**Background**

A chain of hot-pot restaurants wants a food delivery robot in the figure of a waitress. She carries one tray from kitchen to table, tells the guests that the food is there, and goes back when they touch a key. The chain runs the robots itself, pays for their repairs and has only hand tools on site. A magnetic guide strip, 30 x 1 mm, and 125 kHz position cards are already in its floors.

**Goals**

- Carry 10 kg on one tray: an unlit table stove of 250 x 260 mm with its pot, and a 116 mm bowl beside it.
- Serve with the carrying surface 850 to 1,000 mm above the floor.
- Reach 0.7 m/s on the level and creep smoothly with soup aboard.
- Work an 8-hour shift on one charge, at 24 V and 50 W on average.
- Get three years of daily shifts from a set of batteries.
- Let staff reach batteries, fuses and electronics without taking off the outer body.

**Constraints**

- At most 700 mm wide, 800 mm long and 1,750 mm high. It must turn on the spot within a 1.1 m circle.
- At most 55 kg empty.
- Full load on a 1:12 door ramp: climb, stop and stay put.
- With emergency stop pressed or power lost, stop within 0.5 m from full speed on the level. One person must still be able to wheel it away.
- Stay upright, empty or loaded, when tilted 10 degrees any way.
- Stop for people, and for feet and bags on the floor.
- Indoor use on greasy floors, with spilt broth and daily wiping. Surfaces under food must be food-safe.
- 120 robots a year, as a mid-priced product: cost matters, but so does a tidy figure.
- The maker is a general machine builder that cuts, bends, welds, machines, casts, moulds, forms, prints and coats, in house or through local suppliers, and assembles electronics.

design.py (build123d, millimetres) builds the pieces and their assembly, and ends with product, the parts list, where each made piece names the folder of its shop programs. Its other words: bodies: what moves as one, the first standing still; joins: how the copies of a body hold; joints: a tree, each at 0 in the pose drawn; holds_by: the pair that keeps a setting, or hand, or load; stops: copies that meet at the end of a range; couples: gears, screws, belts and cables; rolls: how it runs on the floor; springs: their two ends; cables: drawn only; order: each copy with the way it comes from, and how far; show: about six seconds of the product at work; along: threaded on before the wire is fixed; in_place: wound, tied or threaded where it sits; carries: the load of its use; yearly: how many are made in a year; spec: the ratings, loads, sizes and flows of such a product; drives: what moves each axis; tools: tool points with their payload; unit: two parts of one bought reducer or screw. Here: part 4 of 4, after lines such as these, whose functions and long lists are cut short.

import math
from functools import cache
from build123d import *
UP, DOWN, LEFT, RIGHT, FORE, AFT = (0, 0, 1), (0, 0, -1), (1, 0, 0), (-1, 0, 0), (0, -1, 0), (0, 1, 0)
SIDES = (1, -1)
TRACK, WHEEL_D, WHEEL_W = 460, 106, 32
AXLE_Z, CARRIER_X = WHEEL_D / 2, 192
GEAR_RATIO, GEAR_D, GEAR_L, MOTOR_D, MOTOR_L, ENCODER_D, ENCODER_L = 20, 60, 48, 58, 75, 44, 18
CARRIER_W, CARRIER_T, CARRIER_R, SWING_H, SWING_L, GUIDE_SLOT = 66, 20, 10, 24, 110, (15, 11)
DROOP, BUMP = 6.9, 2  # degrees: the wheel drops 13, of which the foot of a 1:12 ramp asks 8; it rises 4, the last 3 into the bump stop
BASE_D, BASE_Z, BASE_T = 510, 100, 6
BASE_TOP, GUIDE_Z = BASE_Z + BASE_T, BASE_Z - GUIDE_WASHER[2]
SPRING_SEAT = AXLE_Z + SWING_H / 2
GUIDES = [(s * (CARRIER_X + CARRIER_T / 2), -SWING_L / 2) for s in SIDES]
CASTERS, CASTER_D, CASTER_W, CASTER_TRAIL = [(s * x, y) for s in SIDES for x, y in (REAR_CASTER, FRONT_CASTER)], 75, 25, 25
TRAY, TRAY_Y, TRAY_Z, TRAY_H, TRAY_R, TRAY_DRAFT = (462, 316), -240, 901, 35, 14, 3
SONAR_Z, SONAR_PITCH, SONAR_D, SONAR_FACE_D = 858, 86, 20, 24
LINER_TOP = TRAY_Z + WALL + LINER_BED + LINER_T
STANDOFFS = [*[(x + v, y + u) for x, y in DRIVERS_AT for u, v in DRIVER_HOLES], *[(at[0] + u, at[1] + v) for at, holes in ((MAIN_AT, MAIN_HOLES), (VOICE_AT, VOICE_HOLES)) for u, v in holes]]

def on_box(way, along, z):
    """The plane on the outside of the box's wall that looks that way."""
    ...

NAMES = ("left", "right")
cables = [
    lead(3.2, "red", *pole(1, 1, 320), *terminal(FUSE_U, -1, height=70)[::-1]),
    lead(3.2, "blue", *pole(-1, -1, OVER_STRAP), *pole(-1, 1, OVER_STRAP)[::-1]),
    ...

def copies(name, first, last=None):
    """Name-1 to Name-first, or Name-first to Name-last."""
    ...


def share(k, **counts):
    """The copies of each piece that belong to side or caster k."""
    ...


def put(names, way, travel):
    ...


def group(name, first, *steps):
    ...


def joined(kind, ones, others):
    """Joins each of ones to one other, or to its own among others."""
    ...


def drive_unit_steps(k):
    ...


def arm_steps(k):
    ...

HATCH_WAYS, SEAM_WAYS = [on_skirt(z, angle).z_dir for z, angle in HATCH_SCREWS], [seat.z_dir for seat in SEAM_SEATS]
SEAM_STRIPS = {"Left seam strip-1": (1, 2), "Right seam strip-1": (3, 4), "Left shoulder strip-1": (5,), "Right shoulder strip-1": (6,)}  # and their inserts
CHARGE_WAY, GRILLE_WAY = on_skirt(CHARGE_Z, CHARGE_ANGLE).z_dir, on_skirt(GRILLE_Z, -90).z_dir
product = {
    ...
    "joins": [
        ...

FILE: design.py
        *[[f"Seam insert-{n}", strip, "press"] for strip, inserts in SEAM_STRIPS.items() for n in inserts],  # melted in hot
        *joined("glue", ["Cap-1", *copies("Ear", 2)], "Head-1"),
        *joined("glue", "Visor-1", "Head-1"),  # on stretch-release tape, which lets it off for the eye boards
        *joined("glue", copies("Elbow half", 4), copies("Upper arm", 2)),
        *joined("glue", copies("Elbow half", 4), ["Left forearm-1", "Right forearm-1"]),
        *joined("glue", ["Left forearm-1", "Right forearm-1"], copies("Arm tube", 2)),
        *joined("glue", copies("Arm spider", 2), copies("Upper arm", 2)),
        *joined("press", copies("Shoulder pin", 2), "Shoulder bar-1"),  # drawn closed to its hole; it is 5.5 across when free
        *[join for name in ("Shoulder pin", "Tube plug") for join in joined("press", copies(name, 2), copies("Arm tube", 2))],
        *joined("glue", ["Tray liner-1", "Tray-1"], "Liner bed-1"),  # silicone adhesive on primer, which also seals the liner's rim and bolts; their lock nuts are drawn lightly once it has cured
        *joined("snap", copies("Sonar", 4), "Sensor box-1"),
        *joined("glue", "Sonar unit-1", "Sensor box-1"),  # on stretch-release tape
        *joined("rests", ["Stove-1", "Bowl-1"], "Tray liner-1"),
        *joined("rests", "Pot-1", "Stove-1"),
    ],
    # The floor moves the sprung arms: on a level one they stand at 0, and their droop follows a dip in it.
    "joints": [
        *[joint for s, name in zip(SIDES, NAMES) for joint in (
            {"name": f"{name} spring", "type": "hinge", "on": "chassis", "moves": f"{name} carrier", "at": [s * GUIDES[0][0], -SWING_L, AXLE_Z], "axis": LEFT, "range": [-DROOP, BUMP], "holds_by": "load"},
            {"name": f"{name} wheel", "type": "hinge", "on": f"{name} carrier", "moves": f"{name} wheel", "at": [s * TRACK / 2, 0, AXLE_Z], "axis": LEFT},
            {"name": f"{name} rotor", "type": "hinge", "on": f"{name} carrier", "moves": f"{name} rotor", "at": [s * (CARRIER_X - GEAR_L), 0, AXLE_Z], "axis": LEFT})],
        *[joint for k, (x, y) in enumerate(CASTERS, 1) for joint in (
            {"name": f"swivel {k}", "type": "hinge", "on": "chassis", "moves": f"fork {k}", "at": [x, y, BASE_Z - 12], "axis": UP},
            {"name": f"caster {k}", "type": "hinge", "on": f"fork {k}", "moves": f"caster {k}", "at": [x, y + CASTER_TRAIL, CASTER_D / 2], "axis": LEFT})],
    ],
    "stops": [stop for k, name in enumerate(NAMES) for stop in (
        {"joint": f"{name} spring", "at": BUMP, "between": [f"Motor carrier-{k + 1}", f"Bump stop-{k + 1}"]},
        {"joint": f"{name} spring", "at": -DROOP, "between": [f"Motor carrier-{k + 1}", f"Droop buffer-{k + 1}"]})],
    "springs": [{"copy": f"Wheel spring-{k + 1}", "from": ["chassis", [x, y, GUIDE_Z]], "to": [f"{NAMES[k]} carrier", [x, y, SPRING_SEAT]]} for k, (x, y) in enumerate(GUIDES)],
    "couples": [{"follows": f"{name} rotor", "drive": f"{name} wheel", "ratio": GEAR_RATIO, "between": [f"Motor rotor-{k}", f"Gearhead output-{k}"], "unit": True} for k, name in enumerate(NAMES, 1)],
    "drives": [{"joint": f"{name} wheel", "by": [f"Motor stator-{k}", f"Motor rotor-{k}"], "rated": 1.47, "peak": 3, "speed": 900, "brake": True} for k, name in enumerate(NAMES, 1)],
    "rolls": {"along": FORE, "wheels": [*[[f"{name} wheel", f"Tyre-{k}"] for k, name in enumerate(NAMES, 1)], *[[f"caster {k}", f"Caster wheel-{k}"] for k in range(1, 5)]]},
    "tools": [{"on": "Tray liner-1", "at": [0, TRAY_Y, LINER_TOP], "payload_kg": 10}],
    "carries": [{"on": ["Tray liner-1"], "newtons": 100}],
    "cables": cables,
    "order": [
        {"put": ["Base plate-1"]},
        put(copies("Grommet", 4), UP, 10),
        group("counterweight", "Counterweight-1", put(copies("Counterweight pin", 2), UP, 15)),
        put("@counterweight", DOWN, 20),
        put(copies("Counterweight screw", 2), UP, 25),
        *drive_unit_steps(0),
        *drive_unit_steps(1),
        *[put(share(k, Caster_plate=1, Caster_fork=1, Caster_wheel=1), DOWN, 20) for k in range(4)],
        put(copies("Caster screw", 16), DOWN, 110),
        *[step for k, sensor in enumerate(("Strip sensor-1", "Card reader-1")) for step in (
            group(f"hanger {k + 1}", f"Sensor hanger-{k + 1}", put(sensor, DOWN, 10), put(share(k, Sensor_screw=2), UP, 12)),
            put(f"@hanger {k + 1}", DOWN, 20))],
        put(copies("Hanger screw", 4), DOWN, 12),
        group("hem", "Hem ring-1", put(copies("Hem bracket", 6), UP, 30), put("Hem trim-1", DOWN, 10)),
        put("@hem", UP, 110),
        put(copies("Bracket screw", 6), UP, 12),
        put("Low sensor-1", UP, 10),
        put(copies("Low sensor screw", 2), DOWN, 15),
        group("mast", "Mast foot-1", put(copies("Mast post", 4), UP, 20), put("Waist plate-1", UP, 20), put(copies("Panel nut", 4), AFT, 12), put("Waist ring-1", UP, 15)),
        put("@mast", UP, 30),
        put(copies("Mast screw", 4), UP, 12),
        put("Waist socket-1", UP, 25),
        put("Battery tray-1", UP, 30),
        put("Battery-1", UP, 30),
        put("Battery-2", UP, 30),
        put(copies("Terminal boot", 4), UP, 10),
        group("strap", "Battery strap-1", put("Battery pad-1", DOWN, 175)),
        put("@strap", UP, 180),
        put(copies("Strap screw", 2), UP, 12),
        group("panel", "Board panel-1",
              put([*copies("Standoff", len(STANDOFFS)), *copies("Rail nut", 2)], FORE, 15),
              put([*copies("Driver board", 2), "Main board-1", "Voice board-1", "Rail-1"], AFT, 15),
              put([*copies("Board screw", len(STANDOFFS)), *copies("Rail screw", 2)], AFT, 12),
              put(["Fuse-1", "Breaker-1", "Motor relay-1", "Charge fuse-1", "Charge diode-1", "Terminal block-1"], AFT, 15)),
        put("@panel", AFT, 200),
        put(copies("Panel screw", 4), AFT, 15),
        group("speaker", "Speaker grille-1", put("Speaker-1", -GRILLE_WAY, 15)),
        group("skirt", "Skirt-1",
              put(copies("Skirt nut", 6), DOWN, 12),
              *[put(f"Hatch nut-{k}", way, 12) for k, way in enumerate(HATCH_WAYS, 1)],
              put("Charge socket-1", CHARGE_WAY, 30),
              put("Socket nut-1", -CHARGE_WAY, 30),
              put("Socket cap-1", CHARGE_WAY, 15),
              put(["Hatch seal-1", "Vent hood-1"], AFT, 20)),
        put("@skirt", UP, 800),
        put(copies("Skirt screw", 6), DOWN, 15),
        put("@speaker", GRILLE_WAY, 40),
        group("upper frame", "Spine foot-1", put("Spine-1", UP, 20), put("Shoulder bar-1", UP, 20), put(copies("Frame nut", 2), AFT, 12)),
        put("@upper frame", UP, 30),
        put(copies("Waist screw", 4), UP, 15),
        put("Waist plug-1", UP, 25),
        put(copies("Shell post", 3), AFT, 15),
        put(copies("Post screw", 3), FORE, 45),
        *arm_steps(0),
        *arm_steps(1),
        group("neck frame", "Neck plate-1", put("Neck post-1", DOWN, 20), put("Neck grommet-1", DOWN, 15), put("Neck pad-1", UP, 10)),
        group("head", "Head-1",
              put(copies("Neck nut", 4), DOWN, 12),
              put(copies("Face nut", 6), FORE, 40),
              put(copies("Eye spacer", 6), FORE, 30),
              put(copies("Eye board", 2), FORE, 30),
              put(copies("Eye screw", 6), FORE, 40),
              put("Visor-1", FORE, 15),
              put("Ear-1", LEFT, 10),
              put("Ear-2", RIGHT, 10),
              put("Cap-1", UP, 50),
              put("Neck-1", DOWN, 20),
              put(copies("Neck spacer", 4), DOWN, 150),
              put("@neck frame", DOWN, 150),
              put(copies("Neck screw", 4), DOWN, 160)),
        put("@head", UP, 100),
        put(copies("Neck post screw", 2), AFT, 35),
        group("back", "Torso back-1",
              put(copies("Screen nut", 4), AFT, 12),
              put("Screen seal-1", AFT, 12),
              put(["Screen-1", "Stop button-1", "Power switch-1", "Release button-1"], AFT, 50),
              put(copies("Screen screw", 4), AFT, 20),
              put(["Stop button nut-1", "Power switch nut-1", "Release button nut-1"], FORE, 45)),
        put("@back", AFT, 130),
        put(copies("Shell screw", 3), AFT, 15),
        *[group(f"strip {k}", strip, *[put(f"Seam insert-{n}", SEAM_WAYS[n - 1], 10) for n in inserts]) for k, (strip, inserts) in enumerate(SEAM_STRIPS.items(), 1)],
        group("front", "Torso front-1", *[put(f"@strip {k}", AFT, 40) for k in range(1, len(SEAM_STRIPS) + 1)]),
        put("@front", FORE, 420),
        *[put(f"Seam screw-{k}", way, 15) for k, way in enumerate(SEAM_WAYS, 1)],
        group("cradle", "Tray cradle-1", put(copies("Shell post", 4, 5), DOWN, 15), put(copies("Cradle screw", 2), UP, 15)),
        put("@cradle", FORE, 260),
        put("Tray-1", FORE, 280),
        {"put": ["Liner bed-1"], "in_place": "poured"},
        put("Tray liner-1", UP, 60),
        put(copies("Tray bolt", 4), UP, 40),
        put(copies("Crush sleeve", 4), DOWN, 35),
        put(copies("Tray nut", 4), DOWN, 20),
        group("sensor box", "Sensor box-1", put(copies("Sonar", 4), on_box(FORE, 0, SONAR_Z).z_dir, 25), put("Sonar unit-1", UP, 95)),
        put("@sensor box", DOWN, 100),
        put(copies("Shell screw", 4, 5), DOWN, 15),
        put("Hatch-1", AFT, 60),
        *[put(f"Hatch screw-{k}", way, 15) for k, way in enumerate(HATCH_WAYS, 1)],
        put(["Stove-1", "Bowl-1"], UP, 40),
        put("Pot-1", FORE, 260),
    ],
    "show": [
        {"light": True, "seconds": 0.5},
        {"move": {"roll": 600}, "seconds": 2.5},
        {"move": {f"swivel {k}": 180 for k in range(1, 5)}, "seconds": 1},
        {"move": {"roll": 0}, "seconds": 2},
    ],
    "spec": {"grams": 42500, "size": [607, 710, 1554], "volts": 24, "watts": 50, "run_hours": 8},
}
